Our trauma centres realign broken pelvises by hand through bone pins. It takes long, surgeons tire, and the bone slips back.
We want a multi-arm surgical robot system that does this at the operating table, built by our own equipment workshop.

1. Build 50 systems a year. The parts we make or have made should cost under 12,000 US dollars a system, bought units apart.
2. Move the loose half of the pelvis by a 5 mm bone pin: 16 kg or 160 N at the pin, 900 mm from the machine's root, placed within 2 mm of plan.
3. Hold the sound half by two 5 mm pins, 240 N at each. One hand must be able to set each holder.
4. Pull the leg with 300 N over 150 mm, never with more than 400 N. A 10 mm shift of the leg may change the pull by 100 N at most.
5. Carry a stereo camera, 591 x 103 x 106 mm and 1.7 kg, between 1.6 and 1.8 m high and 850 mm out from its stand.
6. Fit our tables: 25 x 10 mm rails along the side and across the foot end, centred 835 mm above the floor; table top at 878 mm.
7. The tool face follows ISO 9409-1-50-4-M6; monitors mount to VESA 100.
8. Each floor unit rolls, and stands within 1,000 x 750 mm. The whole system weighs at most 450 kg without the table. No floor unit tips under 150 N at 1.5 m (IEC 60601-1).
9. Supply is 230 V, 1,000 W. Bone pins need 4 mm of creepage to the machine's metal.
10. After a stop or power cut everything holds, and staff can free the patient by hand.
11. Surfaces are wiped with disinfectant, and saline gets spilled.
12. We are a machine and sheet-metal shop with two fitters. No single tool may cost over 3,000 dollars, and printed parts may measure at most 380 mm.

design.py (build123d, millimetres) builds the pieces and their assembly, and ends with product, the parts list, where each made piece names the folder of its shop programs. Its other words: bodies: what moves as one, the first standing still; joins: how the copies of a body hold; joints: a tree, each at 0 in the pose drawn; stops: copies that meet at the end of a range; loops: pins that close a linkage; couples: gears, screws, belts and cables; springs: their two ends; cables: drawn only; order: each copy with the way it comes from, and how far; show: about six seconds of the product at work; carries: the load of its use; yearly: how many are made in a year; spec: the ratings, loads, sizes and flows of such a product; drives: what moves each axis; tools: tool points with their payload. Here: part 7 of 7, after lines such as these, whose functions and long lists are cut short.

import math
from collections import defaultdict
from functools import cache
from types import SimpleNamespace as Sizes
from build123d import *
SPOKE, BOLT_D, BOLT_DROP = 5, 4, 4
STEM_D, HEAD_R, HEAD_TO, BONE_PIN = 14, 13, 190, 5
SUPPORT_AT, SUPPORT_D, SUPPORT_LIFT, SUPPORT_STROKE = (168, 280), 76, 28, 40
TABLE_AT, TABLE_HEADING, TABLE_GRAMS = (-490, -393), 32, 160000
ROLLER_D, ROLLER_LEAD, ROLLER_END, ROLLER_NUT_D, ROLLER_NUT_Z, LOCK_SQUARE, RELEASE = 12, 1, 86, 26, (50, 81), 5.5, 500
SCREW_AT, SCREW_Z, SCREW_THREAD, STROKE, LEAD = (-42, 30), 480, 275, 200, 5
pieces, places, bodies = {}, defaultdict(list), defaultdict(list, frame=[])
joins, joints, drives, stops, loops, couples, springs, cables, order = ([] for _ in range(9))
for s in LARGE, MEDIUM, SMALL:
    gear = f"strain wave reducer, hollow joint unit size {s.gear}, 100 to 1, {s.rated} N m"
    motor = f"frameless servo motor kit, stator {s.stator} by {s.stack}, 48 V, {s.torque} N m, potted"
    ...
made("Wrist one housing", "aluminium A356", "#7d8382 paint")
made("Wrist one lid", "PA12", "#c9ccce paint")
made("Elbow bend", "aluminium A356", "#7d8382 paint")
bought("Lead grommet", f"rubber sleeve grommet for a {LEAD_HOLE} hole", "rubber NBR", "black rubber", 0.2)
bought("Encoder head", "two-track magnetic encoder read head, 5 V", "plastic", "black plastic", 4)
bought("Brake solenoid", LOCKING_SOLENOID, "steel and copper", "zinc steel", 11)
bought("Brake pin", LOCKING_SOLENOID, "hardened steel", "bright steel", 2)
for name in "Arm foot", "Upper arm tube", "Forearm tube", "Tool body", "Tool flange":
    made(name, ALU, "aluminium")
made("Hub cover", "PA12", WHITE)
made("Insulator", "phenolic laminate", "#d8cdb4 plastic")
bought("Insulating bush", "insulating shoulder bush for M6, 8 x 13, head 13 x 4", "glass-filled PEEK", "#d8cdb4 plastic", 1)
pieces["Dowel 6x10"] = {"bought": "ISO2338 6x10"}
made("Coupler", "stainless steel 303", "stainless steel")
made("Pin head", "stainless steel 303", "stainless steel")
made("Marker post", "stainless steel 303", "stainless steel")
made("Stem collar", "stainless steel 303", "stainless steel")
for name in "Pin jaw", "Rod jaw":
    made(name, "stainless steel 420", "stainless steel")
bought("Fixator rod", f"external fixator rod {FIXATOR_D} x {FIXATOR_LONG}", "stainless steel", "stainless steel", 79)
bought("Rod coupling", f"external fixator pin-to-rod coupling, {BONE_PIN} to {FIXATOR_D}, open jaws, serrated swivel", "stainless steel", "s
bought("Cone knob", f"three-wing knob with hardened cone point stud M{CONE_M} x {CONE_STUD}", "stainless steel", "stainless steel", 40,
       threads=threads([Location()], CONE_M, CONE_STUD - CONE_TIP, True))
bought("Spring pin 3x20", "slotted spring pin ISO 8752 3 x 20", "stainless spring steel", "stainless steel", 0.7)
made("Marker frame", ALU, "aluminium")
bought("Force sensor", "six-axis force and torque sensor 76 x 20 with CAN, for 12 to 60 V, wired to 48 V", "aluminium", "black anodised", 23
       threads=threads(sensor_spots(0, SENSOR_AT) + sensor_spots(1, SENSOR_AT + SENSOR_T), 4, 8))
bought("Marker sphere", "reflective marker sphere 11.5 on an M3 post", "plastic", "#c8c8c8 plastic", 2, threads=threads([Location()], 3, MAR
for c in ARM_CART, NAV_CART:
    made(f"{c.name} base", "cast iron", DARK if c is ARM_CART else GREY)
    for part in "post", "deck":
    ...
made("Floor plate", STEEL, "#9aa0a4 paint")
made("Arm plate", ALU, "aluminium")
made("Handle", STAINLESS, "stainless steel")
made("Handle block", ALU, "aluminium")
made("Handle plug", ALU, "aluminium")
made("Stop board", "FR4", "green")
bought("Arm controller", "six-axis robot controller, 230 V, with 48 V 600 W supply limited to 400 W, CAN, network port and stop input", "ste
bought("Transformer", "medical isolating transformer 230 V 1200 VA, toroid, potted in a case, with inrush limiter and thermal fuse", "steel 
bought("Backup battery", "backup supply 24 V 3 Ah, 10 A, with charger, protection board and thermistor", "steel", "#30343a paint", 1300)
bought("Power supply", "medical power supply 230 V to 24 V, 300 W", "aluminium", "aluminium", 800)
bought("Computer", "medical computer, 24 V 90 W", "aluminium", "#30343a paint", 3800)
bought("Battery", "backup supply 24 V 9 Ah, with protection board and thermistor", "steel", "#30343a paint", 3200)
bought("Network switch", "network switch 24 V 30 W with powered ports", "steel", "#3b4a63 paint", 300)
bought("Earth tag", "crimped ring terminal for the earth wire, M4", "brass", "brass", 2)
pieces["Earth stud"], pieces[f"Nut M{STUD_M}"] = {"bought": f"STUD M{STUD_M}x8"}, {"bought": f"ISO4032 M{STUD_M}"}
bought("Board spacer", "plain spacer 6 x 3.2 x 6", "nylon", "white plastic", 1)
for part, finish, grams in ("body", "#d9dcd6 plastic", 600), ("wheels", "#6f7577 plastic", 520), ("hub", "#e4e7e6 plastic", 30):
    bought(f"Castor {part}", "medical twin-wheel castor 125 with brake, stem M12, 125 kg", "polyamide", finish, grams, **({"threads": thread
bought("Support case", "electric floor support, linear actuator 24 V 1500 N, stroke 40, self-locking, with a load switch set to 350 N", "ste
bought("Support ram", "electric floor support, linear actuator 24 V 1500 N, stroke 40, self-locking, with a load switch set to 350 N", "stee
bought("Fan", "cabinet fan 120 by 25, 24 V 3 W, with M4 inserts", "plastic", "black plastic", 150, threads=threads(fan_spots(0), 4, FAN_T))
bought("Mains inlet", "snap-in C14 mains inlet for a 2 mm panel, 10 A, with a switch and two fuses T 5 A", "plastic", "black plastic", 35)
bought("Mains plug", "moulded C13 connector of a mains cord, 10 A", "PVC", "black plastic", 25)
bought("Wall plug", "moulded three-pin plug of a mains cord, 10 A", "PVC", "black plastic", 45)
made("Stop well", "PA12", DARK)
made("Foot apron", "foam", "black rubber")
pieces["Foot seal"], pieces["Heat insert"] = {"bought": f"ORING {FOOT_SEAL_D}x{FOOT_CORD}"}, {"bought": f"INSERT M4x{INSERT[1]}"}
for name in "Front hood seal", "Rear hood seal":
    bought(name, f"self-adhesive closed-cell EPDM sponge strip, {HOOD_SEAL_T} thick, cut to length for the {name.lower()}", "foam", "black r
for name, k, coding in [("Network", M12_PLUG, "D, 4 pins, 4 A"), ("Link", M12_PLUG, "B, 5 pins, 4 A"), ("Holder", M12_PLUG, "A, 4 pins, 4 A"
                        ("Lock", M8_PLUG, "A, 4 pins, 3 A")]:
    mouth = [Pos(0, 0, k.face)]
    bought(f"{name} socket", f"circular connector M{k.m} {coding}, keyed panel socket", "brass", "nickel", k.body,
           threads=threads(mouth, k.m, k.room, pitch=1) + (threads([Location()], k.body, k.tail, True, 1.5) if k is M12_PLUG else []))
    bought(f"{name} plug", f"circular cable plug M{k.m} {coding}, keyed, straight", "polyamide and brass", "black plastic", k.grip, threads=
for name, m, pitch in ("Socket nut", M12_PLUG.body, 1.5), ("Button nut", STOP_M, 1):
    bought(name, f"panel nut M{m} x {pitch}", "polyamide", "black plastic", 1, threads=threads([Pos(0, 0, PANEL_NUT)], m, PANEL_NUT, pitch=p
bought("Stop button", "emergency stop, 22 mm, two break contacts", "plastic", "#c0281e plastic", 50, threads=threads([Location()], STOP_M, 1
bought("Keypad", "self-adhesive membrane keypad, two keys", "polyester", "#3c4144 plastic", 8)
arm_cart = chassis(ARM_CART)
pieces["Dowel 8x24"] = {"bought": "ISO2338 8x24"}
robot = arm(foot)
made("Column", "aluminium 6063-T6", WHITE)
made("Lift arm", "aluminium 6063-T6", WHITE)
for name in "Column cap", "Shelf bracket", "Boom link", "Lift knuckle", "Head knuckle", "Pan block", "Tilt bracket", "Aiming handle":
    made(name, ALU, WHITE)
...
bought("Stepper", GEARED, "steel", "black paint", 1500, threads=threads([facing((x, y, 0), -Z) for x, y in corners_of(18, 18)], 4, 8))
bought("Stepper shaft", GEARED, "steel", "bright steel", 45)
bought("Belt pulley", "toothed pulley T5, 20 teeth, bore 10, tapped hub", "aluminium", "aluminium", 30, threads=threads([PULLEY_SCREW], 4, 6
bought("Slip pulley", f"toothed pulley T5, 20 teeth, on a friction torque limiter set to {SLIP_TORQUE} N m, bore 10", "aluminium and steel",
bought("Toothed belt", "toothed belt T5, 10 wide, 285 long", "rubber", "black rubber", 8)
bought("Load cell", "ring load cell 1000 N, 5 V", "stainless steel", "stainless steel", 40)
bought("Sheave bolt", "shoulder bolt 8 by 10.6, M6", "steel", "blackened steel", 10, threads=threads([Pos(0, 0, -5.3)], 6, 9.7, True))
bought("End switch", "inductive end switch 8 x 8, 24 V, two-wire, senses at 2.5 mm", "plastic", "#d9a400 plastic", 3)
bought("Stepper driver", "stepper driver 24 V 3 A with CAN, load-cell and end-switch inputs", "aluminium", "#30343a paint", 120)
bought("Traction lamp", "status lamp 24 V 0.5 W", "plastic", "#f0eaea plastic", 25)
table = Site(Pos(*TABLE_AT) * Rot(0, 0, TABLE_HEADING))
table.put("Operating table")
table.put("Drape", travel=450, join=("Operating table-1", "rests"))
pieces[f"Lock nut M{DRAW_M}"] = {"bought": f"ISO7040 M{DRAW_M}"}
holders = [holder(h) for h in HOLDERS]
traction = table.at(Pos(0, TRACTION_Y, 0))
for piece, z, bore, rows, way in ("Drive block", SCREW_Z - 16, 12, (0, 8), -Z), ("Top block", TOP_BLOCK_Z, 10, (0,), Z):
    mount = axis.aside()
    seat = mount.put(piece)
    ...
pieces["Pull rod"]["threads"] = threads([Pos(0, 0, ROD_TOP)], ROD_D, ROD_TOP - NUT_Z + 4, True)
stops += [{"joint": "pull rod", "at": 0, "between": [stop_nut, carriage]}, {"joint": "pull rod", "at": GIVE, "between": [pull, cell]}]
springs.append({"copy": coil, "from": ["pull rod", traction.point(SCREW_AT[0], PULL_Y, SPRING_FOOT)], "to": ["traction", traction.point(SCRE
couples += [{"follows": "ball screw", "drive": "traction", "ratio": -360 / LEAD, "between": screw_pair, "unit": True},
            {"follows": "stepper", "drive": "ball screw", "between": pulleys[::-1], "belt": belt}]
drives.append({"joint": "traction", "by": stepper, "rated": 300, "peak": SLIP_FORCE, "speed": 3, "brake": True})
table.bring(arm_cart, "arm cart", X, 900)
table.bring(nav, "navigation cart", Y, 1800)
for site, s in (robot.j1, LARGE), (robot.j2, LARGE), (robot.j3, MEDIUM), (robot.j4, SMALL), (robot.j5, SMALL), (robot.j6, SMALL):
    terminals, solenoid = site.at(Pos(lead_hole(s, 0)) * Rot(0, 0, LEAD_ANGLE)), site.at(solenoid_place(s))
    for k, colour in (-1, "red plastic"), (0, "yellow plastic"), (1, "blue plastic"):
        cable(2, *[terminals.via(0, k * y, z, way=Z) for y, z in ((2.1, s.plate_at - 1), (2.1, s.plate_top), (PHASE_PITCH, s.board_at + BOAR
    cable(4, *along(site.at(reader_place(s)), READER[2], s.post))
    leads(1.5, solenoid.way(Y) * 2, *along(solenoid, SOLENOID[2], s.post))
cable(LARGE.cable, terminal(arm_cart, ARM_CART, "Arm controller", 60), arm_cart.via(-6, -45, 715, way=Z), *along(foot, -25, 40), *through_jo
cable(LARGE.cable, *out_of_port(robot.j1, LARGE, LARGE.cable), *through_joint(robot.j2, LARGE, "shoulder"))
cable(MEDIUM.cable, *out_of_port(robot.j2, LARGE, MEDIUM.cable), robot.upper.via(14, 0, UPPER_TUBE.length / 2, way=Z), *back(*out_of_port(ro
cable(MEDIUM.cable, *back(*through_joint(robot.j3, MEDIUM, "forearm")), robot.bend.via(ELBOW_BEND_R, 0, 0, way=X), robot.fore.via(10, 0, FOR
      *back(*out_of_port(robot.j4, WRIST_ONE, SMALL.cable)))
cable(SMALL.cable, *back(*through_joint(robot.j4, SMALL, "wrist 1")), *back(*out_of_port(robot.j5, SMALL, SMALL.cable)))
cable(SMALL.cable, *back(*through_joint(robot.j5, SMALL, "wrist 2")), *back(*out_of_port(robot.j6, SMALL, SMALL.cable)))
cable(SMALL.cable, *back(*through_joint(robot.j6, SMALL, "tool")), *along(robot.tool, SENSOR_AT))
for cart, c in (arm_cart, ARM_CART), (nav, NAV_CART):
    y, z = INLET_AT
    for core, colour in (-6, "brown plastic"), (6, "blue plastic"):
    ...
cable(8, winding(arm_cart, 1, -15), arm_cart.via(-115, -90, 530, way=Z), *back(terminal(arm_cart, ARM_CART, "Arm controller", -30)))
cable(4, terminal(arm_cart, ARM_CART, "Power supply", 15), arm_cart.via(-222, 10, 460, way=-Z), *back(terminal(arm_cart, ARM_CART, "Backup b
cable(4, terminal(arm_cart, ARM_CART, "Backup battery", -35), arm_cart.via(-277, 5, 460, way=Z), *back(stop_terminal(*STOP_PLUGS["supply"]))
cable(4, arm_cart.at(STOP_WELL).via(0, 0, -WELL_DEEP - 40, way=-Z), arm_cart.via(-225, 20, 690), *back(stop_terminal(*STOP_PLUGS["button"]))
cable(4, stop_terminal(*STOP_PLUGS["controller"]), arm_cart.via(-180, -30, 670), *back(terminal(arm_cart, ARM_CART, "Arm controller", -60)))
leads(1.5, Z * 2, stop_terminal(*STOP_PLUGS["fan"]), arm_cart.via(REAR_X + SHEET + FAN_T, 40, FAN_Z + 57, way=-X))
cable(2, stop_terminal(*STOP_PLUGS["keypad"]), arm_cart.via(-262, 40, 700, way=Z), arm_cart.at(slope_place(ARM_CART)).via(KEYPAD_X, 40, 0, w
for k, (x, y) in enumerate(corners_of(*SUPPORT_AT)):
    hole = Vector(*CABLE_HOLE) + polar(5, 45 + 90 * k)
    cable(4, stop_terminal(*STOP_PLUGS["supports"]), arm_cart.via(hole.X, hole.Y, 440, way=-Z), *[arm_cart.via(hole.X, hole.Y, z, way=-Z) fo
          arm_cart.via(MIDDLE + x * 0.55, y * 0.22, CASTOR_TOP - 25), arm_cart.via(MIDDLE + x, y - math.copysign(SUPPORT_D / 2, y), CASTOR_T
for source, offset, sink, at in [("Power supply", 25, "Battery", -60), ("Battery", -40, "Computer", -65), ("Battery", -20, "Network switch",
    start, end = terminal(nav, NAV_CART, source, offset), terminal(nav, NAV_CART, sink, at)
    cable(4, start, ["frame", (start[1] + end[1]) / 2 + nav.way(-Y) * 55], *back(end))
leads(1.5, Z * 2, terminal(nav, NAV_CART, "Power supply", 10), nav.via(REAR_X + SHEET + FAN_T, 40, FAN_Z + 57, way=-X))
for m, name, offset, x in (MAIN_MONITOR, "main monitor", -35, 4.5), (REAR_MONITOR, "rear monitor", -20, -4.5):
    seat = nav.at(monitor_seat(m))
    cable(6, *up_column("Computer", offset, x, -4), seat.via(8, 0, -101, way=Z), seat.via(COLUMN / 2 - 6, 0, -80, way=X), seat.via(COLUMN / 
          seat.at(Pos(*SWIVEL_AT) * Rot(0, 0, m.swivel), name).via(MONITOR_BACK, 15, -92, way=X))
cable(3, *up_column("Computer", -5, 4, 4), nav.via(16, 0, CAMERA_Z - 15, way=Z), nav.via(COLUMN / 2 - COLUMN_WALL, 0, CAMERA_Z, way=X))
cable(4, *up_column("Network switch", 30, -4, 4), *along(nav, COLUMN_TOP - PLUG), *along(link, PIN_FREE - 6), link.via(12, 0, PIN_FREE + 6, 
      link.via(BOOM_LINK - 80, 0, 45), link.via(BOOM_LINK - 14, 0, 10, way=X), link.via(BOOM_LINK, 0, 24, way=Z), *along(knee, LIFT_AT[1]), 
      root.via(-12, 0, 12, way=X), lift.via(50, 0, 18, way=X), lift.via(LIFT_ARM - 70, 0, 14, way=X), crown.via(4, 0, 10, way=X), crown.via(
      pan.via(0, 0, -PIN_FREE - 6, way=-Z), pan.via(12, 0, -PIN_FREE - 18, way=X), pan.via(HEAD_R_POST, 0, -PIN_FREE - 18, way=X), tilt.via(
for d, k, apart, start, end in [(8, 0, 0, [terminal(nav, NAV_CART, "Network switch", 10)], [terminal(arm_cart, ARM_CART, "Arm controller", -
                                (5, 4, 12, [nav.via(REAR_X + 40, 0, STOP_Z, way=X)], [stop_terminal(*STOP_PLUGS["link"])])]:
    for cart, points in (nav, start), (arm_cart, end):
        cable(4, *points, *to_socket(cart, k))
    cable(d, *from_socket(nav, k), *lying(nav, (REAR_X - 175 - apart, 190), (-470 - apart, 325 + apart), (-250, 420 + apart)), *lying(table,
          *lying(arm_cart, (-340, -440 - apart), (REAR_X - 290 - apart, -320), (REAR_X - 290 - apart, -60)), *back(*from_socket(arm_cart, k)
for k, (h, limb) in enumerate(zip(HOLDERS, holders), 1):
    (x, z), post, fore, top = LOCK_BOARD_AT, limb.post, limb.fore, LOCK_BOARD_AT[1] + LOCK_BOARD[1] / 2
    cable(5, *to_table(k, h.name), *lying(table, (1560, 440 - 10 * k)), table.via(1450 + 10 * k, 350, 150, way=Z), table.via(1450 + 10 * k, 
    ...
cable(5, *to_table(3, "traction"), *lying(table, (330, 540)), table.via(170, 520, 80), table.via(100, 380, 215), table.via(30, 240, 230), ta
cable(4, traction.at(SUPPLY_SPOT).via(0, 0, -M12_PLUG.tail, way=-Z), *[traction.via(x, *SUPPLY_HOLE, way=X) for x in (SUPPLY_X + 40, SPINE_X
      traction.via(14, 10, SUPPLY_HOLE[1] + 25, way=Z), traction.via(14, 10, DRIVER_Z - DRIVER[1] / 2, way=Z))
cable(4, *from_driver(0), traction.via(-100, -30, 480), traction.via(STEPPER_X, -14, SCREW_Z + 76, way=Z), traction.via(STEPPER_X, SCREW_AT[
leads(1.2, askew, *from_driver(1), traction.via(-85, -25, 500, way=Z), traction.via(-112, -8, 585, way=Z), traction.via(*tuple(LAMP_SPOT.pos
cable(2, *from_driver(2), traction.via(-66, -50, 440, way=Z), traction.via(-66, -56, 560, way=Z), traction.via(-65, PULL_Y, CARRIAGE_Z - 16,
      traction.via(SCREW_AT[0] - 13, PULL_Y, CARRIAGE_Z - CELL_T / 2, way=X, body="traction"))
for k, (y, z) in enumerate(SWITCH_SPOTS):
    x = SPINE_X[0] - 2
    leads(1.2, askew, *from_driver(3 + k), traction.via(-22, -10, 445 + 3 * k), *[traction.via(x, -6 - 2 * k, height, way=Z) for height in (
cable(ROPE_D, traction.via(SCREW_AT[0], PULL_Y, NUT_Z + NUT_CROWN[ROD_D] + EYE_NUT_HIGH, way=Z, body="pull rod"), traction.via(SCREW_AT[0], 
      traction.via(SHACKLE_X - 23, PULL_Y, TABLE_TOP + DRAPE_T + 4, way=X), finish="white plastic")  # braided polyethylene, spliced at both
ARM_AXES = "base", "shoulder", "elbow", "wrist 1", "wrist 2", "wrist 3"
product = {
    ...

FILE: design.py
    "pieces": pieces, "bodies": bodies, "joins": joins, "joints": joints, "stops": stops, "loops": loops, "couples": couples, "springs": springs, "drives": drives,
    # Each cart: 230 V 4 A from its switched inlet, whose T 5 A fuses guard the 1200 VA isolating transformer. The earth core ends on a tag on the tray,
    #   from which leads of their own run to the frame, the hood and both panels.
    # Arm cart, 48 V from the controller, limited to 8.3 A: one cable with CAN from joint to joint, through the cable tubes, to the six drive boards and the force sensor, which takes 48 V.
    #   Each board drives its motor (20, 12 or 6 A peak) and its 24 V brake solenoid, and reads its encoder head at 5 V, over short leads.
    # Arm cart, 24 V 12.5 A from the power supply through the backup battery and a 10 A fuse to the stop board, 7 A at most. There each branch has a fuse of its own, under its plugs' rating:
    #   fan (0.13 A), keypad and stop loop 1 A; the four floor supports (0.6 A each, by two relays that the keypad works) 3 A each way; each lock board, with an H-bridge
    #   that limits its motor to 1 A, 1.5 A; the stepper driver, which serves stepper and brake (2 A), load cell, end switches and lamp, 2.5 A; the locks' permit 0.25 A.
    #   The controller's CAN to the stepper driver passes through the same board and cable.
    # Locks: a board opens its lock only while the controller's permit reaches it through the button at that arm's wrist, and else closes it; its timer ends each run after 3 s. When its shunt shows the stall current
    #   and the motor's counter the full travel, it lights its lamp and pulses the "locked" line. Without both lines' pulses the controller moves neither arm nor traction.
    # Stop circuit, two channels: one break contact of each button feeds one of two stop relays, the navigation cart's through the thin link cable; the thick one is the network.
    #   The relays in series cut traction, the lowering of the supports and the locks' permit, and each opens one of the controller's stop inputs; the controller reads both contacts back.
    #   The brakes fall in. After a stop or without mains the battery still closes an open lock, and raises the supports while their key is held, so that the cart rolls away.
    #   With no power at all the gripper's jaws open by hand, the snap shackle lets the leg go, and a key on the draw bolt frees a holding arm.
    # Navigation cart, 24 V 12.5 A from the power supply, 9 A at most: the fan and, through the battery (1.2 A to charge), computer and network switch.
    #   The computer feeds both monitors and the room camera, the switch feeds the tracker (20 W), all inside the column and the boom.
    # Every cable between two units has a keyed plug at each end.
    "cables": cables, "order": order,
    "tools": [{"on": "Pin head-1", "at": robot.tool.point(0, 0, HEAD_TO), "payload_kg": 16}],
    "carries": [{"on": ["Shelf tray-1"], "newtons": 50}],
    "spec": {"grams": 340000 + TABLE_GRAMS,
             "volts": 230, "watts": 1000, "mates": [["Tool flange-1", "PCD 50"], ["Vesa plate-1", "VESA 100"]],
             "loads": [{"on": "Pin head-1", "newtons": 160}, {"on": "Pin grip-1", "newtons": 240}, {"joint": "traction", "newtons": 300}]},
    "show": [{"move": {**{f"support {k}": SUPPORT_LIFT for k in range(1, 5)}, "boom lift": -8, "boom elbow": -12, "tracker pan": -15, "tracker tilt": 6,
                       "holder 1 lock": RELEASE, "holder 2 lock": RELEASE}, "seconds": 1},
             {"move": {"holder 1 shoulder.turn": -75, "holder 1 elbow": -10, "holder 2 shoulder.turn": -10, "holder 2 elbow": -8}, "seconds": 1},
             {"move": {**dict(zip(ARM_AXES, (-11, -22, 23, -48, 8, 60))), "holder 1 lock": 0, "holder 2 lock": 0}, "seconds": 1.5},
             {"move": {**dict(zip(ARM_AXES, (-4, -22, 30, -31, 18, 35))), "traction": -STROKE}, "seconds": 2},
             {"move": {**dict.fromkeys(ARM_AXES, 0), "traction": 0}, "seconds": 1},
             {"move": {f"{axis} brake": BOLT_DROP for axis in ARM_AXES}, "seconds": 0.2}],
}
